**Rotary tiller that buries stones, for compact tractors**

**Who needs it and why**
- Landscapers and small growers who make seedbeds on stony or grassed ground.
- Today they till, rake off stones and roll in separate passes. They want a bed ready to sow after one.

**What it must do**
- Till a strip at least 1.2 m wide, to cover the tractor's wheel marks.
- Work down to 100 mm at 3 km/h. The user sets the depth without a workshop.
- Leave no stone over 25 mm, and no sod, in the top layer.
- Leave the surface level and firm.

**Tractor and drive**
- Power take-off: 540 rpm, 1 3/8 inch shaft with six splines (ISO 500 type 1).
- Steady work at 20 kW.
- The customer's drive shaft has a slip clutch set to 650 N·m. Nothing may yield before it slips.
- Category 1 three-point hitch: top pin 19 mm, lower pins 22 mm, lower links 683 mm apart.

**Limits**
- Mass: 460 kg at most, for the lift of small tractors.
- Must pass a 2 m gateway.

**Conditions**
- Wet, abrasive soil and frequent stone strikes. Often stored outdoors in sun and rain.
- No rotating drive shaft may be open to touch.
- The owner replaces broken or worn soil-working parts with hand tools.

**Business**
- 300 machines a year.
- Factory cost: 2,400 euros at most.
- Processes and suppliers are open.

**Design reasoning**

**What the clutch and the soil demand**

The clutch sets the worst drive load: 650 N·m at the input. Steady work at 20 kW and 540 rpm is only 354 N·m. I size against yield at the first figure and look at wear and fatigue at the second. The soil adds stone strikes at any point of the rotor.

**Sorting stones in one pass**

A rotor that turns with the wheels throws stones and fine soil back together, and a raking pass remains. I turn it against the travel. The blades cut upward at the front and carry the soil over the rotor, and a sloping deflector leads it to a screen of rods. Stones and sod drop into the open trench, while fine soil passes through and covers them. This takes more power, but it saves the second pass.

The screen has 46 rods of 12 mm at 31 mm pitch, so the gaps are 19 mm. Between the last rod and the side plate there are 21.5 mm, still under 25.

A rigid screen would bend when a large stone jams. This one rocks back up to 10° on two pivots, which moves the rod ends about 45 mm, and two EPDM buffers return it. The rods hang by their heads under rubber and clamp strips, so six wing screws release them.

**Bringing power to the rotor**

A gearbox in the middle of the rotor would leave an uncut strip, so the drive goes down one side. Over the 380 mm between the shafts, a gear train needs an idler, its bearings and three large hardened gears. The cost limit favours a chain in an oil bath.

The speed is 540 × 12/19 × 11/17 = 221 rpm. The bevel wheel's side of the pinion sets the direction.

At clutch slip the cross shaft carries 650 × 19/12 = 1,029 N·m. On the 11-tooth sprocket, of 45.1 mm pitch radius, the chain pulls 22.8 kN. A 19.05 mm chain on 11 teeth would see 30.4 kN, about its breaking strength. The heavy 25.4 mm chain breaks at 93 kN, a factor of 4.

The bevel gears are module 7 in case-hardened 16MnCr5. I estimate 1,650 MPa of flank pressure at clutch slip, above the 1,500 or so for endless life, so slip must stay a short peak. The highest shaft shear is at the 29.25 mm spline necks of the output and cross shafts: 16 × 1,029,000 / (π × 29.25³) = 209 MPa. Tempered 42CrMo4 carries that, as it yields at about 375 MPa in shear.

**A rotor that survives one stone**

The rotor torque at slip is 1,590 N·m. If one blade takes it all at 215 mm radius, the force is 7.4 kN. At mid-span between bearings 1,465 mm apart, that bends the tube with 2.7 kN·m. A 60 × 5 tube would reach 247 MPa, too much for welds under repeated load. The 76 × 8 tube in S355 sees 103 MPa, or about 130 with torque and chain pull, against a yield of 355.

Eight flanges carry 28 blades, each on two M12 bolts. Each flange is turned 26° from the last, so no two blades strike together. The end flanges carry only inward blades, which gives a cut of 1,350 mm.

A blade set on the radius would have its edge and heel on the same circle, and the heel would rub on uncut soil. I set the blades 45 mm ahead of the radius. At the end of the cutting leg the edge then runs at 215 mm and the heel at 202. At 3 km/h the machine advances 10 mm before the heel reaches the edge's place, which leaves 3 mm.

The rotor is welded in a jig and not turned afterwards, so its spherical roller bearings take up misalignment, and the idle one can slide in its block.

**A light body**

The hood and deflector are 4 mm sheet. Deck, deflector and rear wall close into a box beam, which gives stiffness without thickness. Making these sheets 8 mm thick would add about 35 kg and a solid rotor bar about 25 kg, together some 475 kg. That breaks the mass limit. The side plates are 8 mm, as they carry the bearings.

**Depth, levelling and firming**

A roller behind the screen carries the rear. Two turnbuckles swing its arms, and shortening them lets the rotor dig deeper. I allow 2,500 N on the roller. Each link then carries 1,250 × 692/174 = 5.0 kN, which suits an M20 thread: 20 MPa on 245 mm².

The gateway leaves room for arms outside the side plates, so the roller's mesh can be 1,586 mm long and cover the whole cut. An auger inside moves out the soil that falls through. A hinged board levels ahead of the roller, and a sprung scraper stands 3 mm off the mesh.

**Making 300 a year**

At this volume and cost, press tools for the large sheets don't pay.

- Plates are laser cut and folded, with inside radii of at least the thickness. The brake takes 1,250 mm, so the hood, front cover and board are each two welded lengths.
- Weldments are MIG welded in jigs and powder coated.
- Housings and bearing blocks are sand-cast iron, with stock on the machined faces.
- Shafts are turned, their splines hobbed or milled, and their seats ground.
- Blades are cut, bent, edge milled and hardened.

Bearings, seals, chain, turnbuckles, roller bearing units, buffers, input guard and expanded mesh are bought.

**Order of assembly**

Weld and coat the frames, then bolt the blades to the rotor. Place the rotor under the hood and close it with the left plate and its bearing blocks, then with the right plate and block. Fit the front cover, cross shaft and left shaft cover, then the gearbox on its tray. Sprockets, chain and the chain case with its bolted sole follow, then the headstock, screen, board, roller and scraper, and last the arms and turnbuckles. Fill with oil, grease, and run.

**Check against the brief**

- Cut at least 1.2 m: met, 1,350 mm.
- Depth 100 mm: met at the blade tips. Towards each flange the cut gets shallower, by about 12 mm where the legs begin to bend and 45 mm at the flange's face, which leaves narrow ridges. The side plates' lower edges are 105 mm above the blade tips and the skid's sole 114 mm. Below 105 mm the plates drag. The user sets the depth by hand at the turnbuckles.
- Speed 3 km/h: met for heel clearance, 3 mm.
- Stones over 25 mm, and sod: to be tested. The gaps are 21.5 mm at most with the rods straight, but the 0.5 mm play in their holes lets two ends lean apart to 25 mm, so the holes must be tighter. The rods also end 158 mm above the tips, 58 above the ground at full depth. Stones must drop into the trench before they can pass below; if they don't, the rods must be longer.
- Level surface: missed in shallower work, to be tested at full depth. The board's edge rests 97 mm above the tips, 3 mm below the ground at full depth, and rides up on the soil. A board 89 mm shorter would save 3 kg, but it would end 85 mm above the ground and spread only heaps. Tilting the machine back on the top link wouldn't cure that: the side plates have only 5 mm to the ground and dig in first. When the board swings up, its edge passes the roller's mesh by 30 mm at full depth, but by only 4 mm with the arms right up. For shallower work it must reach lower still, so a new place for its hinge or for the roller has to be worked out.
- Firm surface: to be tested.
- Input spline and hitch pins: met, with six splines on 34.85 mm, and pins of 19 and 22 mm for links 683 mm apart. The mast is 486 mm, against the category's usual 460, so the top link must be set to suit.
- No yield at 650 N·m: to be tested. The sums above cover the chain, the shaft necks and the rotor tube; tooth roots, splines and blades need a load test. A stone at a leg's end twists the blade's shank to some 600 MPa in shear. At its usual temper 42CrMo4 yields at about 520, so a harder or thicker blade must be worked out first.
- Steady 20 kW: missed by the chain's usual rating. The chain pulls 12.4 kN and is a wearing part. The usual formula rates plain chain of this pitch, on 11 teeth at 341 rpm, at only 7.6 kW, and a double one at some 13, so a triple chain on slightly larger sprockets must be worked out. The welds of the middle flanges may have a finite life at full power and need a fatigue sum.
- Mass: met, 414 kg without oil, against 460.
- Gateway: met, 1,748 mm over the scraper's spring studs.
- Covered shafts: to be tested. The input guard, folded covers and chain case enclose them. The right cover's end plate closes the cover's whole end, some 180 mm from the output shaft's end. A smaller plate that left a slot 30 mm high would let a hand through, and ISO 13857 asks for 850 mm behind a slot that high.
- Hand-tool replacement: met for blades, rods, the skid's sole and the roller. The skid is welded to the chain case, as bolts through the case would pierce the oil bath. It carries a 6 mm sole that takes the wear, on two M10 bolts through its sloping ends, outside the case. The roller's mesh is welded on, so the roller is sold complete as a spare; its bearing units unbolt from the arms. Changing the drive seal means taking off the left plate.
- Abrasive soil and stone strikes: to be tested. The rotor's inertia adds to the clutch's force, so the peak has to be measured.
- Outdoor storage: to be tested.
- Factory cost: not costed. The chain, the folded sheet and the bought units serve it, but all parts must be priced before release.

Two more weak spots remain. The deck clears the blades by 28 mm, so a larger stone must pass between them or slip the clutch. Trials must settle the deck's height. A new chain has very little slack, so the two left bearing blocks are pushed together before tightening.

**A board too short for shallower work**

The change that this needs isn't yet in the model that follows, and it holds up the release. The same goes for the changes to the chain, the blades and the rods' holes.

design.py (build123d, millimetres) builds the pieces and their assembly, and ends with product, the parts list, where each made piece names the folder of its shop programs. Its other words: bodies: what moves as one, the first standing still; joins: how the copies of a body hold; joints: a tree, each at 0 in the pose drawn; holds_by: the pair that keeps a setting, or hand, or load; stops: copies that meet at the end of a range; loops: pins that close a linkage; couples: gears, screws, belts and cables; springs: their two ends; order: each copy with the way it comes from, and how far; show: about six seconds of the product at work; stands: false if it is held, hung or bolted down; mounted: what a wall, door or bench holds; bends: pressed aside as the other moves; digs: goes into the ground; in_place: wound, tied or threaded where it sits; yearly: how many are made in a year; spec: the ratings, loads, sizes and flows of such a product. Part 1 of 3:

FILE: design.py
"""Tractor-mounted stone burier. +x is the direction of travel, +y the driven (left) side."""
from math import acos, asin, atan, atan2, cos, degrees, dist, hypot, pi, radians, sin, sqrt, tan

from build123d import *


# Body; places on the side plates are (x, z)
HALF, PLATE, HOOD_T = 725, 8, 4
OUTER, INNER = HALF + PLATE, HALF - PLATE
SILL, DECK, SEAM = 105, 462, 159
HOOD_REAR, HOOD_KNEE = -224, (110, DECK - HOOD_T / 2)
HOOD_SLOPE, HOOD_FRONT, LAP = -37, 175, 40  # the front slope, and how far the apron laps under it
DEFLECTOR, DEFLECTOR_L, DEFLECTOR_ANGLE = (-110, DECK - HOOD_T), 222, 205  # leads the thrown soil to the screen
FRONT_TUBE, PIPE, PIPE_HOLE = (220, 430), 60.3, 60.6
APRON_FOOT, LAP_PITCH = [(341, 152), (309, 134)], 270
HOOD_BOLTS = [(-160, 397), (-95, 440), (28, 440), (122, 398)]
FRONT_BOLTS = [(175, 440), (185, 357)]
APRON_BOLTS = [(215, 243), (318, 263), (318, 169)]
STRIP_BOLTS, STRIP_T = [(-171, 146), (182, 146)], 6
M8, M10, M12, M14 = 9, 11, 13.5, 15.5  # clearance holes
WASHER, LARGE_WASHER, SMALL_WASHER, SEAL_RING, SLEEVE = 2.5, 3, 2, 1.5, 11.5
PAPER_T, CORK_T = 0.5, 2
PAPER, CORK = 0.85 * PAPER_T, 0.8 * CORK_T  # the gaskets as squeezed

# Hitch: ISO 730 category 1, pins of 19 and 22, lower links 683 apart
LEG_Y, LEG_T, CHEEK_T, EAR_Y = 283, 6, 10, 26
LINK_SPAN, BALL_W = 683, 35
FORK_Y, SPACER_L = LINK_SPAN / 2 + BALL_W + 1.5, LINK_SPAN / 2 - LEG_Y - CHEEK_T
LEG_BOLTS = [(52, 505), (140, 505), (262, 505)]
BEAM, BEAM_SIZE, BEAM_WALL = (251, 825), 70, 5
TOP_PIN, TOP_PIN_D, LOW_PIN, LOW_PIN_D = (328, 908), 19, (380, 422), 22

# Rotor
ROTOR_R, ROTOR_END, DISCS, DISC_Y, DISC_R, DISC_T, SPIRAL = 215, 640, 8, 680, 135, 10, 26
ROTOR = (0, ROTOR_R)
ROTOR_D, ROTOR_WALL, SPIGOT_L = 76, 8, 80
BLADE_T, BLADE_W, BLADE_FOOT, BLADE_HOLES, BLADE_BEND, BLADE_R, BLADE_EDGE = 8, 60, 44, (60, 108), 80, 28, 30
BLADE_LEAD = 45  # a blade stands ahead of the radius, so that its heel clears the cut
BOSS_D, BOSS_Y, SEAL_Y, WRAP_D, WRAP_T, WRAP_END = 86, 703, 707, 95, 3, 711  # the blocks' bosses house the seals, and run inside the wrap guards
BLOCK_BOLTS = [(75 * cos(radians(a)), 75 * sin(radians(a))) for a in (225, 315, 45, 135, 0, 180)]
CAP_BOLTS, CAP_T, CAP_TOP, NIPPLE_HOLE = [(x, z) for x in (-51, 51) for z in (-57, 57)], 3, 17, 5.9
BLOCK_Y, BLOCK_END, SEAT_Y, HUB_FROM, CHAIN_Y, HUB_Y = 713, 755, 723, 746, 775.5, 783  # the left blocks, their bearings, the chain, the sprockets' face
IDLE_Y, IDLE_FLOAT, END_T, END_BOLTS = 721, 4, 6, [(-11, 0), (11, 0)]
IDLE_END, END_RELIEF = IDLE_Y + 18, 12  # the idle stub's thread starts this deep, so that its bolt stretches and stays tight

# Drive: 540 rpm x 12/19 x 11/17 = 221 rpm, against the travel
MODULE, PINION_Z, WHEEL_Z, TOE, BACKLASH = 7, 12, 19, 2 / 3, 0.3
SEAT_30, SEAT_35, SEAT_45, SEAT_72, SEAT_85 = 30.01, 35.02, 45.02, 71.98, 84.98  # bearing seats: shafts m5, bores N7
SLIDE_72 = 72.04  # the idle bearing floats in its bore, F7
SPLINE_M, SMALL_SPLINE, LARGE_SPLINE = 1, 32, 42  # 20 degree involute splines
PITCH, ROLLER_D, LINKS, TOP_Z, LOW_Z = 25.4, 15.88, 44, 11, 17  # chain ANSI 80, heavy series
GEARBOX = (-38, 593)
CENTRES = dist(GEARBOX, ROTOR)
CHAIN_ANGLE = degrees(atan2(ROTOR[1] - GEARBOX[1], ROTOR[0] - GEARBOX[0]))
BOX_REAR, BOX_X, BOX_Y, BOX_TOP, BOX_FOOT, BOX_BORE, BOX_STOCK = 72, 84, 74, 85, 93, 100, 3
BOX_BOLTS = [(x, y) for y in (-54, 54) for x in (-58, 58)]
LID_BOLTS, LID_PLUGS = [(y, z) for y in (-57, 57) for z in (-56, 56)], [(52, 16, 1.5), (0, 10, 1), (-52, 10, 1)]
RING_BOLTS = [(60 * cos(radians(a)), 60 * sin(radians(a))) for a in (45, 135, 225, 315)]
WHEEL_BACK, NOSE_END, PINION_SEATS, GUARD_PCD = 59, 156, (76, 122), 88
COUPLING_Y, COUPLING_END, OUTPUT_END, SHAFT_GAP, PILOT_D, O_RING_Y = 103, 236, 168, 5, 38, 107.5
TAPER, SHIM = 18.25, 0.5  # width of a 30207 bearing; a shim behind each gear sets the mesh, and one at each far bearing 0 to 0.05 of end play
PTO_D, PTO_ROOT, PTO_TOOTH, PTO_FROM, PTO_END = 34.85, 27.9, 8.6, 172, 252  # ISO 500 type 1: 1 3/8 inch, 6 splines
PTO_GROOVE = (38, 29.4, 6.8)  # from the end, diameter, radius
CASE_R, CASE_T, CASE_RIM, CASE_LID = 93, 3, 124, 800
WALL_L, RIM_L = CENTRES - 7, CENTRES - 14  # between the centres of their round ends: the case ends at the sill
CASE_BOLTS = [(s, side * 110) for s in (0, 105, 240, RIM_L) for side in (-1, 1)] + [
    (end + r * cos(radians(a)), r * sin(radians(a))) for end, r, angles in ((0, 110, (135, 180, 225)), (RIM_L, 112, (-45, 45))) for a in angles]
CASE_PLUGS, BOSS = [(80, 0), (CENTRES - 70, 0), (CENTRES + 65, 0)], 12  # filler, level, drain
FLANGE_T, SKID_T, SKID_W = 6, 6, 80
CASE_FACE = OUTER + CORK + FLANGE_T
SHOE_PIVOT, SHOE_PUSH, SHOE_T, SHOE_HOLE = (100, -77), (200, -80), 15, 12.3
TENSION_L = 80  # the bolt that pushes the shoe in as the chain wears

# The gearbox's tray is clamped on two rails
RAILS, RAIL_Z, RAIL_T, RAIL_STRIP_T, TRAY_Y, TRAY_T, TRAY_BOLT_Y = (-180, 70), DECK + 12, 8, 10, 187, 6, 156
TRAY_Z = RAIL_Z + RAIL_T
BED_BOLTS = [(x, y) for y in (-125, 125) for x in (-105, 30)]
COVER_FROM, COVER_END, BRACKET_T = 100, 290, 6

# Screen and levelling board
SCREEN_PIVOT, HOLDER, HOLDER_SIZE, HOLDER_WALL, HOLDER_HALF = (-219, 402), (-323, 398), 40, 4, HALF - 3
HOLDER_TOP = HOLDER[1] + HOLDER_SIZE / 2
RODS, ROD_PITCH, ROD_D, ROD_L, ROD_HOLE, ROD_HEAD, ROD_HEAD_T = 46, 31, 12, 260, 12.5, 18, 4
ROD_Y = [(i - (RODS - 1) / 2) * ROD_PITCH for i in range(RODS)]
WING_Y = [n * ROD_PITCH for n in (-21, -16, -5, 5, 16, 21)]
LEVER_Y, BUFFER_X, BUFFER_H = 19 * ROD_PITCH, -160, 56
LONG_CLAMP, SHORT_CLAMP, SHORT_Y, PAD_W, PAD_T, RIVET_NUT_D = 1166, 120, 655, 32, 12, 11
PAD_Z = HOLDER_TOP + ROD_HEAD_T - 0.1 * PAD_T  # the rods' heads sink into the rubber
HINGE, HINGE_D, ROLL_PIN_D, BOARD_ANGLE, BOARD_HALF, BOARD_T = (HOLDER[0] - 34, 397), 16, 4, 55, 720, 3
KNUCKLE, KNUCKLE_GAP, HOLDER_KNUCKLES = 66, 1, (-678, -34, 678)  # the gap, between the two knuckles of a pair, takes up the welding's scatter
BOARD_KNUCKLES = [y + s * (KNUCKLE + KNUCKLE_GAP) for y, s in zip(HOLDER_KNUCKLES, (1, 1, -1))]
HINGE_HALF, ROLL_PIN_Y = 724, HOLDER_KNUCKLES[-1] + KNUCKLE / 2 + 2.8
BOARD_FOLD, BOARD_KINK, BOARD_SEAM, HANDLE_AT, HANDLE_SPAN = 138, 25, 240, 52, 116

# Arms, roller and scraper; places on an arm are (u, v) from its pivot
ARM_PIVOT, ARM_TILT, ARM_T, ARM_Y, ARM_OUT = (-185, 265), 2, 10, OUTER + 1, 825
ARM_FACE, ARM_CRANK = ARM_OUT + ARM_T, -363
ARM_PIN, AXLE, SCRAPER_PIVOT, ARM_END, UNIT_BOLTS = (-325, -25), (-693, -10), (-808, 14), -826, 99
PLATE_PIN, LINK_Y, LINK_PIN_D, BARREL_FROM, EYE_SHOULDER = (-190, 484), 772, 19, 84, 40
CLIP_Y, CLIP_HOLE = LINK_Y + 15, 4.5
DRUM_R, MESH_T, MESH_AROUND, MESH_ALONG, DIAMOND, STRAND, BOND = 158, 3, 20, 13, 122, 9, 14
AXLE_END, RING_T, RING_W, AUGER_PITCH, FLIGHTS, FLIGHT_T = 785, 10, 25, 380, 8, 3
AUGER_R = DRUM_R - RING_T - 2
SCRAPER, SCRAPER_TILT, SCRAPER_HALF, SCRAPER_BAR, ANCHOR_BAR = (-906, -22), -33, 853, (40, 4), (30, 3)
STUD, STOP_V, SPRING_Y, ANCHOR_TILT, SCRAPER_SWING, UNIT_EAR = (-848, -14), -43, 856, -18, 20, 15.5

MIN, MAX = (Align.CENTER, Align.CENTER, Align.MIN), (Align.CENTER, Align.CENTER, Align.MAX)
CORE = {6: 5, 8: 6.8, 10: 8.5, 12: 10.2}  # tap drills
LARGE_THREAD, SMALL_THREAD = (12, 24), (8, 16)  # size and depth


# ---- Features that many pieces share
def toward(point, length, angle):
    return point[0] + length * cos(radians(angle)), point[1] + length * sin(radians(angle))


def moved(points, origin, angle=0):
    return [toward(toward(origin, x, angle), y, angle + 90) for x, y in points]


def outline(points, radius=0):
    """A polygon with rounded corners; a third number is that corner's own radius."""
    with BuildSketch() as sketch:
        Polygon(*[p[:2] for p in points], align=None)
        for x, y, r in [(*p, radius)[:3] for p in points]:
            if r:
                fillet(sketch.vertices().sort_by_distance((x, y, 0))[0], r)
    return sketch.sketch


def folded(path, t, radius):
    """The section of a sheet bent along a middle line."""
    ways = [degrees(atan2(b[1] - a[1], b[0] - a[0])) for a, b in zip(path, path[1:])]
    left, right = [], []
    for point, before, after in zip(path, ways[:1] + ways, ways + ways[-1:]):
        turn = (after - before + 180) % 360 - 180
        for points, hand in ((left, 1), (right, -1)):
            points.append((*toward(point, hand * t / 2 / cos(radians(turn / 2)), before + turn / 2 + 90), turn and radius + t * (turn * hand < 0)))
    return outline(right + left[::-1])


def plate(shape, t, *holes):
    """A sketch extruded from z = 0; holes are (diameter, places)."""
    with BuildPart() as part:
        with BuildSketch():
            add(shape)
            for d, places in holes:
                with Locations(*places):
                    Circle(d / 2, mode=Mode.SUBTRACT)
        extrude(amount=t, dir=(0, 0, 1))
    return part.part


def tube(d, wall, length):
    return plate(Circle(d / 2), length, (d - 2 * wall, [(0, 0)]))


def box_section(size, wall):
    return RectangleRounded(size, size, 2 * wall) - RectangleRounded(size - 2 * wall, size - 2 * wall, wall)


def angle_section(size, wall):
    return outline([(0, 0), (size, 0), (size, wall), (wall, wall), (wall, size), (0, size)])


def turned(points):
    """A half section of (radius, z) revolved about z."""
    with BuildPart() as part:
        with BuildSketch(Plane.XZ):
            add(outline(points))
        revolve(axis=Axis.Z)
    return part.part


def steps(start, *lengths, edge=1):
    """A stepped contour from (diameter, end) pairs, chamfered at both ends; a negative edge is for a bore.
    A third number is the length of the cone that leads to that diameter."""
    points = []
    for d, end, *cone in lengths:
        points += dict.fromkeys([(d / 2, (points[-1][1] if points else start) + sum(cone)), (d / 2, end)])
    (r0, z0), (r1, z1) = points[0], points[-1]
    return [(r0 - edge, z0), (r0, z0 + abs(edge)), *points[1:-1], (r1, z1 - abs(edge)), (r1 - edge, z1)]


def shaft(start, *lengths, edge=1):
    return turned([(0, start), *steps(start, *lengths, edge=edge), (0, lengths[-1][1])])


def hub(start, outside, bore):
    return turned(steps(start, *outside) + steps(start, *bore, edge=-0.6)[::-1])


def tapped(d, depth):
    """A blind tapped hole, down from z = 0."""
    r, floor = CORE[d] / 2, -depth - 3
    return turned([(0, 0), (d / 2, 0), (d / 2, -depth), (r, -depth), (r, floor), (0, floor - 0.6 * r)])


def cut(blank, tool, places):
    with BuildPart() as part:
        add(blank)
        with Locations(*places):
            add(tool, mode=Mode.SUBTRACT)
    return part.part


def drilled(blank, d, places):
    return cut(blank, Cylinder(d / 2, 500), places)


def mirrored(part):
    return mirror(part, Plane.XY)


def involute(pitch_r, r):
    """How far a 20 degree flank has turned from the pitch circle at radius r."""
    a, b = acos(min(1, pitch_r * cos(radians(20)) / r)), radians(20)
    return tan(a) - a - tan(b) + b


def spline(teeth, play=0):
    """A shaft's section, or with play a hub's bore: the flanks centre it, and its roots stand clear of the shaft's tips."""
    pitch_r = SPLINE_M * teeth / 2
    radii = [pitch_r + h * SPLINE_M + play for h in ((-1.05, -0.25, 1.25) if play else (-1.25, -0.25, 1))]
    flank = [(r, degrees(pi / 2 / teeth - involute(pitch_r, r - play / 2) + play / 2 / pitch_r)) for r in radii]
    with BuildSketch() as sketch:
        with BuildLine():
            for i in range(teeth):
                at = lambda r, a: toward((0, 0), r, a + i * 360 / teeth)
                rise, fall = [at(r, -a) for r, a in flank], [at(r, a) for r, a in flank[::-1]]
                ThreePointArc(*rise)
                Line(rise[-1], fall[0])
                ThreePointArc(*fall)
                Line(fall[-1], at(radii[0], 360 / teeth - flank[0][1]))
        make_face()
    return sketch.sketch


def spline_d(teeth):
    """Diameters over the teeth, of the neck where the hob runs out, and of the hub's bore."""
    return SPLINE_M * (teeth + 2), SPLINE_M * (teeth - 2.5) - 0.25, SPLINE_M * (teeth - 2.5) + 0.25


SMALL_D, SMALL_NECK, SMALL_BORE = spline_d(SMALL_SPLINE)
LARGE_D, LARGE_NECK, LARGE_BORE = spline_d(LARGE_SPLINE)
SPLINE_PLAY, RUN_OUT, RISE = 0.05, 11, 2.5  # RISE: the chamfer from a neck up to the teeth


def splined(blank, teeth, start, end):
    return cut(blank, plate(Circle(30) - spline(teeth), end - start), [Pos(0, 0, start)])


def broached(blank, teeth):
    return cut(blank, plate(spline(teeth, SPLINE_PLAY), OUTER + 100), [Pos(0, 0, -1)])


# ---- Body
LAP_HOLES = [Plane((*toward(HOOD_KNEE, HOOD_FRONT - LAP / 2, HOOD_SLOPE), INNER / 2 + i * LAP_PITCH), z_dir=(*toward((0, 0), 1, HOOD_SLOPE - 90), 0)).location for i in (-1, 0, 1)]


def make_hood_right():  # two halves, butt welded, as the brake is 1250 long
    rear, foot = HOOD_REAR + HOOD_T / 2, DEFLECTOR[1] + (HOOD_REAR + HOOD_T - DEFLECTOR[0]) * tan(radians(DEFLECTOR_ANGLE))
    sheet = plate(folded([(rear, foot), (rear, HOOD_KNEE[1]), HOOD_KNEE, toward(HOOD_KNEE, HOOD_FRONT, HOOD_SLOPE)], HOOD_T, 6), INNER)
    sheet = cut(sheet, Box(20, 48, 110), [(rear, SCREEN_PIVOT[1], INNER)])  # room for the screen's pivot
    return cut(sheet, Cylinder(M10 / 2, 20), LAP_HOLES)


def make_hood_left():
    return mirrored(make_hood_right())


def make_deflector():  # with the deck and the rear wall it makes a box beam; its notches clear the screen's arms and pivots
    with BuildSketch() as shape:
        Rectangle(DEFLECTOR_L, 2 * INNER, align=(Align.MIN, Align.CENTER))
        with Locations((86, -INNER), (86, INNER)):
            Rectangle(116, 28, align=(Align.MIN, Align.CENTER), mode=Mode.SUBTRACT)
            Rectangle(62, 110, align=(Align.MIN, Align.CENTER), mode=Mode.SUBTRACT)
    return plate(shape.sketch, HOOD_T)


def make_hood_flange():  # its toe carries the screen holder and stops the board
    rest = HOLDER_TOP - HOLDER_SIZE
    toe = moved([(62, 1.5), (92, 1.5)], HINGE, 180 + BOARD_ANGLE)
    shape = outline([(-242, DECK), (258, DECK), (258, 342), (170, 335), (105, 382), (-110, 382), (-200, 350), toe[1], toe[0], (-348, rest), (-242, rest)], 4)
    return plate(shape, PLATE, (M12, HOOD_BOLTS + FRONT_BOLTS + [SCREEN_PIVOT]))


def make_front_tube():
    return tube(PIPE, 5, 2 * INNER)


SIDE_REAR = [(-222, 510, 15), (-443, 282, 30), (-490, 180, 30), (-502, 145, 15), (-463, SILL, 8)]
SIDE_HOLES = [(M12, HOOD_BOLTS + [SCREEN_PIVOT, ARM_PIVOT]), (20.4, [PLATE_PIN])]


def make_right_plate():
    shape = outline(SIDE_REAR + [(SEAM - 0.5, SILL), (SEAM - 0.5, DECK + 3), (-86, DECK + 3, 40), (-160, 510, 15)])
    return plate(shape, PLATE, *SIDE_HOLES, (M10, moved(CAP_BOLTS, ROTOR) + STRIP_BOLTS[:1]), (90.4, [ROTOR]))


def make_left_plate():
    with BuildSketch() as shape:
        add(outline(SIDE_REAR + [(SEAM - 0.5, SILL), (SEAM - 0.5, DECK + 6), (224, DECK + 6, 3), toward(GEARBOX, CASE_RIM + 3, 40), toward(GEARBOX, CASE_RIM + 3, 155), (-205, 530)]))
        with Locations(GEARBOX):
            Circle(CASE_RIM + 3)
    in_case = lambda points: moved(points, GEARBOX, CHAIN_ANGLE)
    return plate(shape.sketch, PLATE, *SIDE_HOLES, (100.4, [ROTOR, GEARBOX]), (M10, moved(BLOCK_BOLTS, ROTOR) + moved(BLOCK_BOLTS, GEARBOX)),
                 (M8, in_case(CASE_BOLTS)), (20.4, in_case([SHOE_PIVOT])), (14, [(184, 485)]))


def make_front_plate():
    shape = outline([(SEAM + 0.5, SILL), (258, SILL, 10), (355, 151, 10), (355, 332, 10), (252, 432, 10), (252, DECK + 4, 18), (SEAM + 0.5, DECK + 4)])
    return plate(shape, PLATE, (M12, FRONT_BOLTS + APRON_BOLTS), (M10, STRIP_BOLTS[1:]), (12, [(291, 369)]))


def make_apron():  # closes the front of the rotor's room; two halves, butt welded
    top, x = moved([(HOOD_FRONT - LAP, -HOOD_T)], HOOD_KNEE, HOOD_SLOPE)[0], APRON_FOOT[0][0]
    sheet = plate(folded([top, (x, top[1] + (x - top[0]) * tan(radians(HOOD_SLOPE))), *APRON_FOOT], HOOD_T, 6), INNER)
    return cut(sheet, Cylinder(M10 / 2, 20), LAP_HOLES)


def make_apron_end():
    return plate(outline([(195, 228), (300, 129), (311, 129), (349, 150), (349, 287), (262, 352), (262, 335), (195, 290)], 4), PLATE, (M12, APRON_BOLTS))


def make_wear_strip():
    shape = outline([(-189, SILL + 2), (205, SILL + 2), (205, 187), (74, 187, 6), (74, 138, 6), (-76, 138, 6), (-76, 187), (-189, 187)], 16)
    return plate(shape, STRIP_T, (M10, STRIP_BOLTS))


SKID_Z = toward(GEARBOX, WALL_L, CHAIN_ANGLE)[1] - CASE_R - CASE_T - SKID_T
SKID_SLOPE = atan2(40, 68)  # of its two ends, which the sole is bolted to
SOLE_HOLES = [Plane((s * 114, SKID_Z + SKID_T / 2 + 42 * tan(SKID_SLOPE), SKID_W / 2), z_dir=(s * sin(SKID_SLOPE), -cos(SKID_SLOPE), 0)).location for s in (-1, 1)]


def skid_plate(drop=0):
    """The skid, or a plate that nests so far below it."""
    x, z = 72 + drop * tan(SKID_SLOPE / 2), SKID_Z + SKID_T / 2 - drop
    end, rise = 140 + drop * sin(SKID_SLOPE), 40 + drop * (1 - cos(SKID_SLOPE))
    return drilled(plate(folded([(-end, z + rise), (-x, z), (x, z), (end, z + rise)], SKID_T, 14 + drop), SKID_W), M10, SOLE_HOLES)


def make_skid():  # welded to the chain case's flange and wall
    return skid_plate()


def make_sole():  # takes the skid's wear, 114 above the blades' tips; its bolts pass outside the oil bath
    return skid_plate(SKID_T)


def link_pin_blank(start, t):
    return shaft(0, (20, t), (32, LINK_Y - 13 - start), (LINK_PIN_D, LINK_Y + 26 - start))


def make_plate_pin():
    return drilled(link_pin_blank(HALF, PLATE), CLIP_HOLE, [Location((0, 0, CLIP_Y - HALF), (0, 90, 0))])


def make_arm_pin():
    return drilled(link_pin_blank(ARM_Y, ARM_T), CLIP_HOLE, [Location((0, 0, CLIP_Y - ARM_Y), (0, 90, 0))])


def make_sleeve():  # the pivots turn on these
    return tube(20, 3.5, SLEEVE)


# ---- Hitch
KNEE = (HOOD_KNEE[0] - HOOD_T / 2 * tan(radians(HOOD_SLOPE / 2)), DECK)
FORK = [KNEE, toward(KNEE, 135, HOOD_SLOPE), (416, 385, 30), (420, 446, 30)]


def make_cheek():
    shape = outline(FORK + [(298, 528, 20), (-52, 526, 20), (-94, 504, 10), (-94, DECK)])
    return plate(shape, CHEEK_T, (PIPE_HOLE, [FRONT_TUBE]), (M14, LEG_BOLTS), (LOW_PIN_D + 0.5, [LOW_PIN]))


def make_fork():
    shape = outline(FORK + [(326, 498, 40), (260, 502, 30), (228, 492, 20), (76, 501, 20), (12, DECK + 8, 5), (12, DECK)])
    return plate(shape, CHEEK_T, (PIPE_HOLE, [FRONT_TUBE]), (LOW_PIN_D + 0.5, [LOW_PIN]))

def make_leg_left():
    knee, top, front, foot, bend = (45, 571), (216, 865), 286, 487, 8
    slant = dist(knee, top)
    flanges = [(knee, top, [(0, 50), (190, 60, 100), (275, 95, 40), (300, 120, 20), (slant, 120)]), ((front, top[1]), (front, 540), [(0, 50), (top[1] - 540, 50)])]
    with BuildPart() as leg:
        add(plate(outline([(33, foot, 8), (front, foot, 8), (front, top[1]), top, knee, (33, 550)]), LEG_T, (M14, LEG_BOLTS)))
        for start, end, edge in flanges:
            way = (Vector(end) - Vector(start)).normalized()
            with BuildSketch(Plane(start, x_dir=(-way.Y, way.X, 0), z_dir=way)):
                with Locations((0, bend + LEG_T)):
                    Circle(bend + LEG_T)
                    Circle(bend, mode=Mode.SUBTRACT)
                Rectangle(bend + LEG_T, bend + LEG_T, align=Align.MIN, mode=Mode.INTERSECT)
            extrude(amount=dist(start, end))
            with BuildSketch(Plane(Vector(start) + Vector(-way.Y, way.X) * (bend + LEG_T), x_dir=way, z_dir=(way.Y, -way.X, 0))):
                add(outline([(0, bend + LEG_T), *edge, (edge[-1][0], bend + LEG_T)]))
            extrude(amount=LEG_T)
    return leg.part


def make_leg_right():
    return mirrored(make_leg_left())


def make_beam():
    return plate(box_section(BEAM_SIZE, BEAM_WALL), 2 * (LEG_Y - LEG_T))


def make_beam_cap():
    return plate(RectangleRounded(BEAM_SIZE, BEAM_SIZE + 6, 10), 3)

def make_ear():
    top, front = BEAM[1] + BEAM_SIZE / 2, BEAM[0] + BEAM_SIZE / 2
    shape = outline([(180, top), (front, top), (front, top - 55), (320, top - 55, 10), (368, 870, 40), (380, 984, 36), (270, 974, 130), (188, 895, 60)])
    return plate(shape, CHEEK_T, (TOP_PIN_D + 0.5, [TOP_PIN, (342, 947)]))


TOP_GRIP, LOW_GRIP = 2 * (EAR_Y + CHEEK_T), FORK_Y + CHEEK_T - LEG_Y
TOP_LINCH, LOW_LINCH, LINCH_HOLE = TOP_GRIP + 20, LOW_GRIP + 62, 12  # cross holes, from the head


def hitch_pin_blank(d, linch):
    return shaft(-8, (d + 9, 0), (d, linch + 17), edge=2)


def make_top_pin():
    return drilled(hitch_pin_blank(TOP_PIN_D, TOP_LINCH), LINCH_HOLE, [Location((0, 0, TOP_LINCH), (90, 0, 0))])


def make_lower_pin():
    return drilled(hitch_pin_blank(LOW_PIN_D, LOW_LINCH), LINCH_HOLE, [Location((0, 0, LOW_LINCH), (90, 0, 0))])


def make_hitch_sleeve():  # sets the link's ball at its span
    return tube(28, 2.5, SPACER_L)


# ---- Rotor
def make_rotor_tube():  # cold-drawn precision tube, EN 10305-1, whose bore takes the stubs
    return tube(ROTOR_D, ROTOR_WALL, 2 * ROTOR_END)


def make_rotor_disc():
    holes = [p for a in range(0, 360, 90) for p in moved([(r, -BLADE_LEAD) for r in BLADE_HOLES], (0, 0), a)]
    return plate(Circle(DISC_R), DISC_T, (ROTOR_D + 0.4, [(0, 0)]), (12.5, holes))


def make_wrap_guard():  # with the block's boss and the stub's collar it makes a labyrinth, packed with grease
    return tube(WRAP_D, WRAP_T, WRAP_END - DISC_Y - DISC_T / 2)


# The rotor's stub and the cross shaft end alike: seal land with its lead-in, bearing seat, neck, spline and two tapped holes
END_SPLINE, COLLAR_Y = (LARGE_SPLINE, HUB_FROM + 8, HUB_Y - 1), BOSS_Y - 2
SEAL_LAND, DRIVEN_END = [(55, SEAT_Y - 5), (51, SEAT_Y, 5)], [(LARGE_NECK, END_SPLINE[1], 5), (LARGE_D, END_SPLINE[2], RISE)]


def driven_end(blank):
    return cut(splined(blank, *END_SPLINE), tapped(*SMALL_THREAD), [(*p, END_SPLINE[2]) for p in END_BOLTS])


def stub(collar_end, seat_end, *journal):
    """A long spigot centres it in the tube; the collar's bevel is the groove for a weld through the whole wall."""
    bore = ROTOR_D - 2 * ROTOR_WALL
    return shaft(ROTOR_END - SPIGOT_L, (bore - 0.05, ROTOR_END), (bore + 2, ROTOR_END + 1), (ROTOR_D, collar_end, 10), (49, collar_end), (SEAT_45, seat_end, 2), *journal)


def drive_stub_blank():
    return stub(COLLAR_Y, HUB_FROM - 2, *DRIVEN_END)


def make_drive_stub():
    return driven_end(drive_stub_blank())


def idle_stub_blank():  # the 21306 seats on the shoulder inside the seal sleeve
    return stub(COLLAR_Y + IDLE_Y - SEAT_Y, IDLE_Y - 4, (42, IDLE_Y, 4), (SEAT_30, IDLE_END))


def make_idle_stub():
    r = M12 / 2
    relief = turned([(0, END_RELIEF), (r, END_RELIEF), (r, 0), (0, -0.6 * r)])
    return cut(idle_stub_blank(), relief + tapped(*LARGE_THREAD), [(0, 0, IDLE_END - END_RELIEF)])


SLEEVE_BORE = 44.98


def make_seal_sleeve():  # the seal's hard land: pressed on after welding, and changed when it is worn
    r = SLEEVE_BORE / 2
    return turned([(r, SEAT_Y), (r, COLLAR_Y + 2.5), (r + 2.5, COLLAR_Y), *steps(COLLAR_Y, *SEAL_LAND, edge=0.5)])


BLADE_REACH = 100  # the cutting leg lies along x, its outer face on z = 0
SHANK = Plane((0, 0, BLADE_T / 2), x_dir=(0, 1, 0), z_dir=(sin(radians(BLADE_BEND)), 0, cos(radians(BLADE_BEND))))
BLADE_CORNER = 180  # how far out the shank's and the leg's middle planes meet
BLADE_AXIS = ((BLADE_R + BLADE_T / 2) * tan(radians(BLADE_BEND / 2)), 0, BLADE_R + BLADE_T)  # of the bend
BLADE_LAND = 1


def blade_blank():
    foot = toward((0, BLADE_T / 2), BLADE_CORNER - BLADE_FOOT, 180 - BLADE_BEND)
    with BuildPart() as blade:
        with BuildSketch(Plane.XZ):
            add(folded([foot, (0, BLADE_T / 2), (BLADE_REACH, BLADE_T / 2)], BLADE_T, BLADE_R))
        extrude(amount=BLADE_W / 2, both=True)
        with Locations(*[SHANK.location * Pos(0, BLADE_CORNER - r) for r in BLADE_HOLES]):
            Cylinder(12.5 / 2, 2 * BLADE_T, mode=Mode.SUBTRACT)
    return blade.part


def make_blade_left():  # the edge on -y leads; it is bevelled from the inside, along the leg and round the bend
    with BuildSketch(Plane.YZ.offset(BLADE_AXIS[0])) as bevel:
        with Locations((-BLADE_W / 2, BLADE_LAND)):
            Polygon((0, 0), toward((0, 0), 20, BLADE_EDGE), (0, 10), align=None)
    with BuildPart() as blade:
        add(blade_blank())
        extrude(bevel.sketch, BLADE_REACH, dir=(1, 0, 0), mode=Mode.SUBTRACT)
        revolve(bevel.sketch, Axis(BLADE_AXIS, (0, 1, 0)), 180, mode=Mode.SUBTRACT)
    return blade.part


def make_blade_right():
    return mirror(make_blade_left(), Plane.XZ)


IDLE_FACE, BLOCK_D = OUTER + 10, 182


def drive_block_blank():
    return hub(BOSS_Y, [(BOSS_D, BLOCK_Y), (BLOCK_D, HALF - PAPER), (100, BLOCK_END)],
               [(58, SEAL_Y), (72, SEAT_Y), (SEAT_85, HUB_FROM), (88.5, HUB_FROM + 3.15), (SEAT_85, BLOCK_END)])


def make_drive_block():
    return drilled(drive_block_blank(), M10, [(*p, HALF) for p in BLOCK_BOLTS])


def make_block_gasket():
    return plate(Circle(BLOCK_D / 2), PAPER_T, (101, [(0, 0)]), (M10, BLOCK_BOLTS))


def cap_outline(grow=0):
    x, z = 66 + grow, 73 + grow
    return outline([(-x, -z), (x, -z), (x + 6, 0, 200), (x, z), (-x, z), (-x - 6, 0, 200)], 14)


def idle_block_blank():
    return hub(BOSS_Y, [(BOSS_D, WRAP_END + IDLE_FLOAT), (90, OUTER), (200, IDLE_FACE)], [(58, SEAL_Y), (72, IDLE_Y - IDLE_FLOAT), (SLIDE_72, IDLE_FACE)])


def make_idle_block():
    with BuildPart() as block:
        add(idle_block_blank())
        with BuildSketch(Plane.XY.offset(700)):
            add(cap_outline(1))
        extrude(amount=50, mode=Mode.INTERSECT)
    return drilled(block.part, M10, [(*p, OUTER) for p in CAP_BOLTS])


def cap_section(rim=110):
    return folded([(0, CAP_TOP), (13, CAP_TOP), (21, CAP_TOP - 4), (36, CAP_TOP - 5), (54, CAP_T / 2), (rim, CAP_T / 2)], CAP_T, 7)


def make_bearing_cap():
    with BuildPart() as cap:
        with BuildSketch(Plane.XZ):
            add(cap_section())
        revolve(axis=Axis.Z)
        with BuildSketch():
            add(cap_outline())
        extrude(amount=50, mode=Mode.INTERSECT)
    return drilled(drilled(cap.part, M10, CAP_BOLTS), NIPPLE_HOLE, [(0, 0)])


def make_end_washer():
    return plate(Circle(21), END_T, (M12, [(0, 0)]))


def make_end_plate():  # its two screws stand off the axis, so the turning can't undo them
    return plate(Circle(28), END_T, (M8, END_BOLTS))


# ---- Gearbox; the z of gears, shafts and caps is the distance from the point where the shafts cross
ALONG_X = Location((0, 0, 0), (0, 90, 0))
LID_SIZE, WINDOW, RING_D = (2 * BOX_Y - 4, 2 * BOX_TOP - 6, 16), (108, 144, 44), 140
# the housing's tapped holes: the face's way out, its distance, places in it, thread and depth
BOX_HOLES = [((0, 0, 1), BOX_TOP, BOX_BOLTS, 10, 17), ((0, 0, -1), BOX_FOOT, BOX_BOLTS, 10, 17), ((-1, 0, 0), BOX_REAR, LID_BOLTS, 8, 15),
             ((1, 0, 0), BOX_X, RING_BOLTS, 8, 13), ((0, 1, 0), BOX_Y, RING_BOLTS, 8, 13), ((0, -1, 0), BOX_Y, RING_BOLTS, 8, 13)]
BOX_PARTING = (BOX_X - BOX_REAR) / 2


def box_face(way, distance):
    return Plane(Vector(way) * distance, x_dir=(0, 1, 0) if way[0] else (1, 0, 0), z_dir=way)


def housing_casting():
    with BuildPart() as casting:
        with BuildSketch(Plane.YZ.offset(BOX_PARTING)):
            with Locations((0, (BOX_TOP - BOX_FOOT) / 2)):
                RectangleRounded(2 * (BOX_Y + BOX_STOCK + 1), BOX_TOP + BOX_FOOT + 2 * (BOX_STOCK + 1), 20)
        extrude(amount=BOX_X - BOX_PARTING + BOX_STOCK, both=True, taper=1.2)
    return casting.part


def housing_core(bore):
    with BuildPart() as core:
        Cylinder(73, WINDOW[0], rotation=(90, 0, 0))
        fillet(core.edges().filter_by(GeomType.CIRCLE), 8)
        with BuildSketch(Plane.YZ):
            RectangleRounded(*WINDOW)  # the wheel goes in through this window
        extrude(amount=-BOX_REAR - 30)
        Cylinder(bore / 2, 2 * BOX_Y + 60, rotation=(90, 0, 0))
        Cylinder(bore / 2, BOX_X + 30, rotation=(0, 90, 0), align=MIN)
    return core.part


def make_housing():
    with BuildPart() as housing:
        add(housing_casting())
        with Locations((BOX_PARTING, 0, -BOX_FOOT)):
            Box(BOX_REAR + BOX_X, 2 * BOX_Y, BOX_FOOT + BOX_TOP, align=MIN, mode=Mode.INTERSECT)
        add(housing_core(BOX_BORE), mode=Mode.SUBTRACT)
        for way, distance, places, d, depth in BOX_HOLES:
            with Locations(*[box_face(way, distance).location * Pos(p) for p in places]):
                add(tapped(d, depth), mode=Mode.SUBTRACT)
    return housing.part


def make_gearbox_lid():
    return plate(RectangleRounded(*LID_SIZE), PLATE, (M8, LID_BOLTS), *[(d, [(0, z)]) for z, d, _ in LID_PLUGS])


def make_lid_gasket():
    return plate(RectangleRounded(*LID_SIZE) - RectangleRounded(*WINDOW), PAPER_T, (M8, LID_BOLTS))


def make_cap_gasket():
    return plate(Circle(RING_D / 2), PAPER_T, (BOX_BORE + 1, [(0, 0)]), (M8, RING_BOLTS))


def side_cap_blank():
    return hub(WHEEL_BACK - 2, [(BOX_BORE - 0.04, BOX_Y + PAPER), (RING_D, BOX_Y + 10), (70, COVER_FROM - 2)], [(SEAT_72, WHEEL_BACK + TAPER), (52, COVER_FROM - 2)])


def make_side_cap():
    return drilled(side_cap_blank(), M8, RING_BOLTS)


def nose_blank():
    return hub(BOX_X - 8, [(BOX_BORE - 0.04, BOX_X + PAPER), (RING_D, BOX_X + 10), (104, NOSE_END)], [(SEAT_72, PINION_SEATS[0] + TAPER), (62, PINION_SEATS[1]), (SEAT_72, NOSE_END)])


def make_nose():
    return cut(drilled(nose_blank(), M8, RING_BOLTS), tapped(*SMALL_THREAD), [(x * GUARD_PCD / 2, 0, NOSE_END) for x in (-1, 1)])


def heel(teeth, height):
    """Radius and z of a bevel gear's point that lies so far above the pitch circle at the heel."""
    mate = PINION_Z + WHEEL_Z - teeth
    return toward((MODULE * teeth / 2, MODULE * mate / 2), height, -degrees(atan2(teeth, mate)))


def bevel_gap(teeth):
    """The tooth gap's section at the heel, with a full round root; each flank gives a quarter of the backlash."""
    mate = PINION_Z + WHEEL_Z - teeth
    cone = atan2(teeth, mate)
    pitch_r, root_r = MODULE * teeth / 2 / cos(cone), MODULE / 2
    flank = []
    for r in (max(pitch_r - 0.7 * MODULE, pitch_r * cos(radians(20)) + 0.3), pitch_r + 0.15 * MODULE, pitch_r + 1.1 * MODULE):
        flank.append(toward((-pitch_r, 0), r, degrees((pi * MODULE + BACKLASH) / 4 / pitch_r + involute(pitch_r, r))))
    centre = (root_r - 1.35 * MODULE, 0)
    foot = toward(centre, root_r, degrees(atan2(flank[0][1], flank[0][0] - centre[0]) + acos(root_r / dist(centre, flank[0]))))
    over = lambda p: (p[0], -p[1])
    r, z = heel(teeth, 0)
    with BuildSketch(Plane((r, 0, z), x_dir=(cos(cone), 0, -sin(cone)), z_dir=(r, 0, z))) as gap:
        with BuildLine():
            ThreePointArc(over(foot), (centre[0] - root_r, 0), foot)
            for hand in (tuple, over):
                Line(hand(foot), hand(flank[0]))
                ThreePointArc(*map(hand, flank))
            Line(flank[-1], over(flank[-1]))
        make_face()
    return gap.sketch.face()


def bevel_teeth(blank, teeth):
    with BuildPart() as gap:
        loft([bevel_gap(teeth).scale(k, about=(0, 0, 0)) for k in (0.55, 1.06)], ruled=True)
    return cut(blank, gap.part, PolarLocations(0, teeth).locations)


def bevel_rim(teeth):
    """The toe's recess (radius, floor), and the rim's contour from toe to heel."""
    tip, root = heel(teeth, 0.9 * MODULE), heel(teeth, -1.35 * MODULE)
    return (round(TOE * root[0] + 0.5), round(TOE * root[1] + 2)), [(TOE * tip[0], TOE * tip[1]), tip, heel(teeth, -1.6 * MODULE)]


PINION_CLIP, RECESS_R = PINION_SEATS[1] + TAPER + SHIM, 1.5


def pinion_blank():
    _, rim = bevel_rim(PINION_Z)
    lands = [(46, PINION_SEATS[0] - SHIM), (SEAT_35, PINION_CLIP - 0.1), (33, PINION_CLIP + 1.5), (35, PTO_FROM - 12), (PTO_ROOT, PTO_FROM, 8), (PTO_D, PTO_END, 4)]
    return turned([(0, rim[0][1]), *rim, (24, rim[-1][1]), (23, rim[-1][1] + 1), *steps(rim[-1][1], *lands, edge=2)[2:], (0, PTO_END)])


def pto_gap():
    with BuildSketch() as gap:
        Polygon((PTO_TOOTH, 0), toward((PTO_TOOTH, 0), 20, -30), toward((PTO_TOOTH, 0), 20, 30), align=None)
        Circle(PTO_ROOT / 2, mode=Mode.SUBTRACT)
        fillet(gap.vertices().sort_by(Axis.X)[:2], 2.1)
    return gap.sketch


def make_pinion_shaft():
    (r, floor), _ = bevel_rim(PINION_Z)
    back, d, radius = PTO_GROOVE
    recess = turned([(0, 0), (r, 0), (r, floor, RECESS_R), (0, floor)])
    blank = cut(pinion_blank(), recess + Pos(0, 0, PTO_END - back) * Torus(d / 2 + radius, radius), [(0, 0)])
    return bevel_teeth(cut(blank, Pos(0, 0, PTO_FROM) * plate(pto_gap(), PTO_END - PTO_FROM), PolarLocations(0, 6).locations), PINION_Z)


WHEEL_FRONT, SPACER = bevel_rim(WHEEL_Z)[0][1], 20


def wheel_blank(stock=0):
    ((r, floor), rim), back = bevel_rim(WHEEL_Z), WHEEL_BACK - SHIM + stock
    return turned([(LARGE_BORE / 2, floor), (r - 1, floor), (r, floor - 1), (r, rim[0][1]), *rim, (31, rim[-1][1]), (31, back), (LARGE_BORE / 2, back)])


def make_bevel_wheel():
    return broached(bevel_teeth(wheel_blank(), WHEEL_Z), LARGE_SPLINE)


OUTPUT_SPLINES = [(LARGE_SPLINE, WHEEL_FRONT, WHEEL_BACK - 1), (SMALL_SPLINE, OUTPUT_END - 42, OUTPUT_END)]
CROSS_SPLINE = (SMALL_SPLINE, OUTPUT_END + SHAFT_GAP, OUTPUT_END + SHAFT_GAP + 34)
NECK_END = CROSS_SPLINE[2] + 7


def output_shaft_blank():
    return shaft(-COVER_FROM - 8, (31, -COVER_FROM - 5), (SEAT_35, SHIM - WHEEL_BACK, 5), (50, WHEEL_FRONT - SPACER), (LARGE_D, WHEEL_FRONT - RUN_OUT), (LARGE_NECK, WHEEL_FRONT),
                 (LARGE_D, WHEEL_BACK - 1), (SEAT_35, O_RING_Y + 7), (SMALL_NECK, OUTPUT_SPLINES[1][1], 7), (SMALL_D, OUTPUT_END, RISE))


def make_output_shaft():
    return splined(splined(output_shaft_blank(), *OUTPUT_SPLINES[0]), *OUTPUT_SPLINES[1])


def make_wheel_spacer():
    return tube(53, 4, SPACER)


def coupling_blank():
    """Pressed onto the cross shaft. The output shaft slides in it, in grease that an O-ring keeps in."""
    bore = [(35.4, O_RING_Y - 1.5), (39, O_RING_Y + 1.65), (35.4, OUTPUT_SPLINES[1][1] - 2), (SMALL_BORE, NECK_END - 2), (PILOT_D, COUPLING_END)]
    return hub(COUPLING_Y, [(50, COUPLING_END)], bore)


def make_coupling():
    return broached(coupling_blank(), SMALL_SPLINE)


def cross_shaft_blank():
    return shaft(CROSS_SPLINE[1], (SMALL_D, CROSS_SPLINE[2] - RISE), (SMALL_NECK, NECK_END, RISE), (PILOT_D + 0.05, COUPLING_END, 8), (56, BOSS_Y - 4), *SEAL_LAND, (SEAT_45, HUB_FROM - 2), *DRIVEN_END)


def make_cross_shaft():
    return driven_end(splined(cross_shaft_blank(), *CROSS_SPLINE))


def make_rail():
    return plate(Rectangle(30, 560), RAIL_T, (M10, [(0, -TRAY_BOLT_Y), (0, TRAY_BOLT_Y)]))


def make_rail_foot():
    return plate(Rectangle(30, 76), RAIL_Z - DECK)


def make_rail_strip():
    return plate(RectangleRounded(50, 390, 8), RAIL_STRIP_T, (10, [(0, -TRAY_BOLT_Y), (0, TRAY_BOLT_Y)]))


def make_tray_left():
    with BuildPart() as tray:
        with BuildSketch(Plane.YZ.offset(-200)):
            add(folded([(105, TRAY_T / 2), (TRAY_Y, TRAY_T / 2), (TRAY_Y, 50)], TRAY_T, 8))
        extrude(amount=310)
        with BuildSketch(Plane.XZ):
            Polygon((-200, 16), (-158, 50), (-200, 50), align=None)
        extrude(amount=200, both=True, mode=Mode.SUBTRACT)
        with BuildSketch():
            with Locations(*[(x, TRAY_BOLT_Y) for x in RAILS]):
                SlotOverall(M10 + 6, M10)  # to bring the gearbox in line with the cross shaft
        extrude(amount=TRAY_T, mode=Mode.SUBTRACT)
    return drilled(tray.part, M10, BED_BOLTS[2:])


def make_tray_right():
    return mirror(make_tray_left(), Plane.XZ)


BED_T = 12


def make_gearbox_bed():
    return plate(Pos(GEARBOX[0], 0) * RectangleRounded(172, 286, 8), BED_T, (M10, BED_BOLTS + moved(BOX_BOLTS, (GEARBOX[0], 0))))


# Two roofs, welded edge to edge, make a six-sided cover round the shaft
ROOF, ROOF_T = [(-42, 5), (-42, 28), (0, 55), (42, 28), (42, 5)], 3


def make_cover_left():
    return plate(folded(ROOF, ROOF_T, ROOF_T), BOSS_Y - 1 - COVER_FROM)


def make_cover_right():
    return plate(folded(ROOF, ROOF_T, ROOF_T), COVER_END - COVER_FROM)


def make_cover_tab():
    x = ROOF[-1][0] + ROOF_T / 2 + 2
    with BuildPart() as tab:
        with BuildSketch(Plane.XZ):
            add(folded([(x, 36), (x, 2), (92, 2)], 4, 4))
        extrude(amount=15, both=True)
    return drilled(tab.part, M10, BLOCK_BOLTS[4:5])


def make_cover_end():  # closes the whole end, so that no hand reaches the shaft
    return plate(outline(ROOF[1:4] + [(-x, 2 * ROOF[0][1] - z) for x, z in ROOF[1:4]]), 4)


def make_cover_bracket():
    top, foot = (80, BOX_TOP + BRACKET_T / 2), (114, 40)
    slope, (eave, ridge) = degrees(atan2(foot[1] - top[1], foot[0] - top[0])), ROOF[1:3]
    fall = (ridge[1] - eave[1]) / -eave[0]
    half = (ridge[1] + ROOF_T / 2 * hypot(1, fall) - foot[1] + BRACKET_T / 2) / fall  # the prongs rest on the cover's roof
    with BuildPart() as bracket:
        with BuildSketch(Plane.YZ):
            add(folded([(34, top[1]), top, foot, (160, foot[1])], BRACKET_T, 8))
        extrude(amount=76, both=True)
        with BuildSketch(Plane((0, *top), x_dir=(1, 0, 0), z_dir=(0, -sin(radians(slope)), cos(radians(slope))))):
            with Locations((0, 22 + 100)):
                SlotOverall(200, 2 * half, rotation=90)
        extrude(amount=60, both=True, mode=Mode.SUBTRACT)
    return drilled(bracket.part, M10, BOX_BOLTS[2:])


# ---- Chain drive, with x from the cross shaft to the rotor
def pitch_radius(teeth):
    return PITCH / 2 / sin(pi / teeth)

def sprocket_blank(teeth):
    tip, face, bore, boss = pitch_radius(teeth) + 5, 2 * CHAIN_Y - HUB_Y, LARGE_BORE / 2, 28
    return turned([(bore, HUB_FROM + 3), (bore + 3, HUB_FROM), (boss, HUB_FROM), (boss, face - 1), (boss + 1, face),
                   (tip - 10, face), (tip, face + 2.5), (tip, HUB_Y - 2.5), (tip - 10, HUB_Y), (bore, HUB_Y)])


def sprocket_gap(teeth):
    """ISO 606: the roller's centre, the seat's radius and half angle, and the flank's radius."""
    return (pitch_radius(teeth), 0), 0.505 * ROLLER_D + 0.1, 62 - 45 / teeth, 0.12 * ROLLER_D * (teeth + 2)


def sprocket(teeth):
    centre, seat, half, flank = sprocket_gap(teeth)
    foot, pivot = toward(centre, seat, 180 - half), toward(centre, seat + flank, 180 - half)
    side = [foot, toward(pivot, flank, 15 - half), toward(pivot, flank, 30 - half)]
    with BuildSketch() as gap:
        with BuildLine():
            ThreePointArc(foot, toward(centre, seat, 180), (foot[0], -foot[1]))
            ThreePointArc(*side)
            ThreePointArc(*[(x, -y) for x, y in side])
            Polyline(side[-1], (centre[0] + 10, side[-1][1]), (centre[0] + 10, -side[-1][1]), (side[-1][0], -side[-1][1]))
        make_face()
    return broached(cut(sprocket_blank(teeth), Pos(0, 0, 2 * CHAIN_Y - HUB_Y) * plate(gap.sketch, 20), PolarLocations(0, teeth).locations), LARGE_SPLINE)


def make_top_sprocket():
    return sprocket(TOP_Z)


def make_low_sprocket():
    return sprocket(LOW_Z)

def chain_pins():
    """The pins in order: down the front strand, round the rotor's sprocket, and back."""
    r1, r2 = pitch_radius(TOP_Z), pitch_radius(LOW_Z)
    lean = degrees(asin((r2 - r1) / CENTRES))
    run, wrap = CENTRES * cos(radians(lean)) / PITCH, LOW_Z * (0.5 + lean / 180)
    down = lambda s: toward(toward((0, 0), r1, 90 + lean), s * PITCH, lean)
    low = lambda s: toward((CENTRES, 0), r2, 90 + lean - (s - run) * 360 / LOW_Z)
    up = lambda s: toward(toward((CENTRES, 0), r2, -90 - lean), (s - run - wrap) * PITCH, 180 - lean)
    top = lambda s: toward((0, 0), r1, 90 + lean + (LINKS - s) * 360 / TOP_Z)
    return [(down if s < run else low if s < run + wrap else up if s < 2 * run + wrap else top)(s) for s in range(LINKS)]


def make_chain():
    pins = chain_pins()
    with BuildPart() as chain:
        with BuildSketch(Plane.XY.offset(7.9), Plane.XY.offset(-15.9)):
            offset(Polygon(*pins[::-1], align=None, mode=Mode.PRIVATE), 12, Kind.INTERSECTION)
            offset(Polygon(*pins[::-1], align=None, mode=Mode.PRIVATE), -12, Kind.INTERSECTION, mode=Mode.SUBTRACT)
        extrude(amount=8)
        with Locations(*pins):
            Cylinder(ROLLER_D / 2, 18)
    return chain.part


def case_outline(radius, length=WALL_L):
    return Pos(length / 2, 0) * SlotCenterToCenter(length, 2 * radius)


def make_case_gasket():
    return plate(case_outline(CASE_RIM, RIM_L) - case_outline(CASE_R), CORK_T, (M8, CASE_BOLTS))


def make_case_flange():
    return plate(case_outline(CASE_RIM, RIM_L) - case_outline(CASE_R), FLANGE_T, (M8, CASE_BOLTS))


def make_case_wall():
    band = plate(case_outline(CASE_R + CASE_T) - case_outline(CASE_R) - Pos(CENTRES / 2, CASE_R) * Rectangle(0.5, 20), CASE_LID - CASE_FACE)
    return cut(band, Cylinder(7, 20), [Location((SHOE_PUSH[0], -CASE_R, CASE_LID - CHAIN_Y), (90, 0, 0))])


def make_case_lid():
    return plate(case_outline(CASE_R + CASE_T), CASE_T, (18, CASE_PLUGS))


def make_plug_boss():
    return tube(32, 8, BOSS)


def make_screw_boss():
    return tube(28, 8, BOSS)


def make_shoe():  # rides on the rollers of the slack strand
    x, y = SHOE_PUSH
    shape = outline([(86, -90, 10), (125, -90, 20), (150, y, 20), (255, y, 3), (255, -75, 1), (x, -65.7, 300), (86, -64, 10)])
    return plate(shape, SHOE_T, (SHOE_HOLE, [SHOE_PIVOT]))


def make_shoe_pin():
    return shaft(HALF, (20, CHAIN_Y - 7.8), (12, CHAIN_Y + 7.8), (11.5, CHAIN_Y + 8.9), (12, CHAIN_Y + 12), edge=0.5)


# ---- Screen and levelling board
def make_holder():
    beam = plate(box_section(HOLDER_SIZE, HOLDER_WALL), 2 * HOLDER_HALF)
    beam = drilled(beam, ROD_HOLE, [Location((0, 0, HOLDER_HALF + y), (90, 0, 0)) for y in ROD_Y])
    return cut(beam, Cylinder(RIVET_NUT_D / 2, 20), [Location((0, HOLDER_SIZE / 2, HOLDER_HALF + y), (90, 0, 0)) for y in WING_Y])


def make_holder_arm():
    x, z = SCREEN_PIVOT
    front = HOLDER[0] + HOLDER_SIZE / 2
    return plate(outline([(front, HOLDER[1] - 12), (x + 22, z - 24, 20), (x + 22, z + 24, 20), (front, HOLDER[1] + 12)]), ARM_T, (20.4, [SCREEN_PIVOT]))


TAB_Z = DECK + BUFFER_H


def make_lever():
    front = HOLDER[0] + HOLDER_SIZE / 2
    return plate(outline([(-341, HOLDER_TOP), (front, HOLDER_TOP), (front, 386), (-264, 400, 10), (-264, 478, 20), (-240, 505), (-240, TAB_Z + 8), (-180, TAB_Z + 8), (-206, 562, 5), (-255, 552, 10), (-341, 452, 10)]), PLATE)


def make_lever_tab():
    return plate(outline([(-240, -18), (BUFFER_X + 20, -18, 15), (BUFFER_X + 20, 18, 15), (-240, 18)]), PLATE, (M10, [(BUFFER_X, 0)]))


def make_holder_knuckle():
    return tube(28, 5.5, KNUCKLE)


def make_board_knuckle():
    return tube(25, 4, KNUCKLE)


ROD_SECTION = [(0, -ROD_L), (ROD_D / 2, -ROD_L), (ROD_D / 2, 0), (ROD_HEAD / 2, 0), (ROD_HEAD / 2, ROD_HEAD_T), (0, ROD_HEAD_T)]


def make_rod():
    return turned(ROD_SECTION)


def wing_holes(length, middle):
    return [(0, y - middle) for y in WING_Y if abs(y - middle) < length / 2]


def clamp(length, middle):
    with BuildPart() as strip:
        with BuildSketch(Plane.XZ):
            add(folded([(-21, -15), (-21, 1), (21, 1), (21, -15)], 2, 2))
        extrude(amount=length / 2, both=True)
    return drilled(strip.part, M8, wing_holes(length, middle))


def make_long_clamp():
    return clamp(LONG_CLAMP, 0)


def make_short_clamp():
    return clamp(SHORT_CLAMP, SHORT_Y)


def make_long_pad():
    return plate(Rectangle(PAD_W, LONG_CLAMP), PAD_T, (M8, wing_holes(LONG_CLAMP, 0)))


def make_short_pad():
    return plate(Rectangle(PAD_W, SHORT_CLAMP), PAD_T, (M8, wing_holes(SHORT_CLAMP, SHORT_Y)))


def make_hinge_rod():
    return drilled(plate(Circle(HINGE_D / 2), 2 * HINGE_HALF), ROLL_PIN_D, [Location((0, 0, z), (90, 0, 0)) for z in (HINGE_HALF - ROLL_PIN_Y, HINGE_HALF + ROLL_PIN_Y)])


HANDLE_SEAT = Plane((*toward((BOARD_FOLD, 0), HANDLE_AT, BOARD_KINK), BOARD_HALF), x_dir=(0, 0, 1), z_dir=(*toward((0, 0), 1, BOARD_KINK - 90), 0)).location


def board_length(start, end):  # two lengths, butt welded, as the brake is 1250 long
    heel_line = toward((BOARD_FOLD, 0), 175, BOARD_KINK)  # the edge rests 97 above the blades' tips, and swings up clear of the roller
    sheet = Pos(0, 0, start) * plate(folded([(12.5, 0), (BOARD_FOLD, 0), heel_line, toward(heel_line, 26, BOARD_KINK - 50)], BOARD_T, 4), end - start)
    return cut(sheet, Box(32, 10, KNUCKLE + 2 * KNUCKLE_GAP), [(0, 0, BOARD_HALF - y) for y in HOLDER_KNUCKLES])


def make_board():
    return cut(board_length(BOARD_SEAM, 2 * BOARD_HALF), Cylinder(M8 / 2, 10), [HANDLE_SEAT * Pos(x * HANDLE_SPAN / 2, 0) for x in (-1, 1)])


def make_board_end():
    return board_length(0, BOARD_SEAM)


# ---- Arms, roller and scraper
UNIT_HOLES = [(AXLE[0] + x * UNIT_BOLTS / 2, AXLE[1]) for x in (-1, 1)]
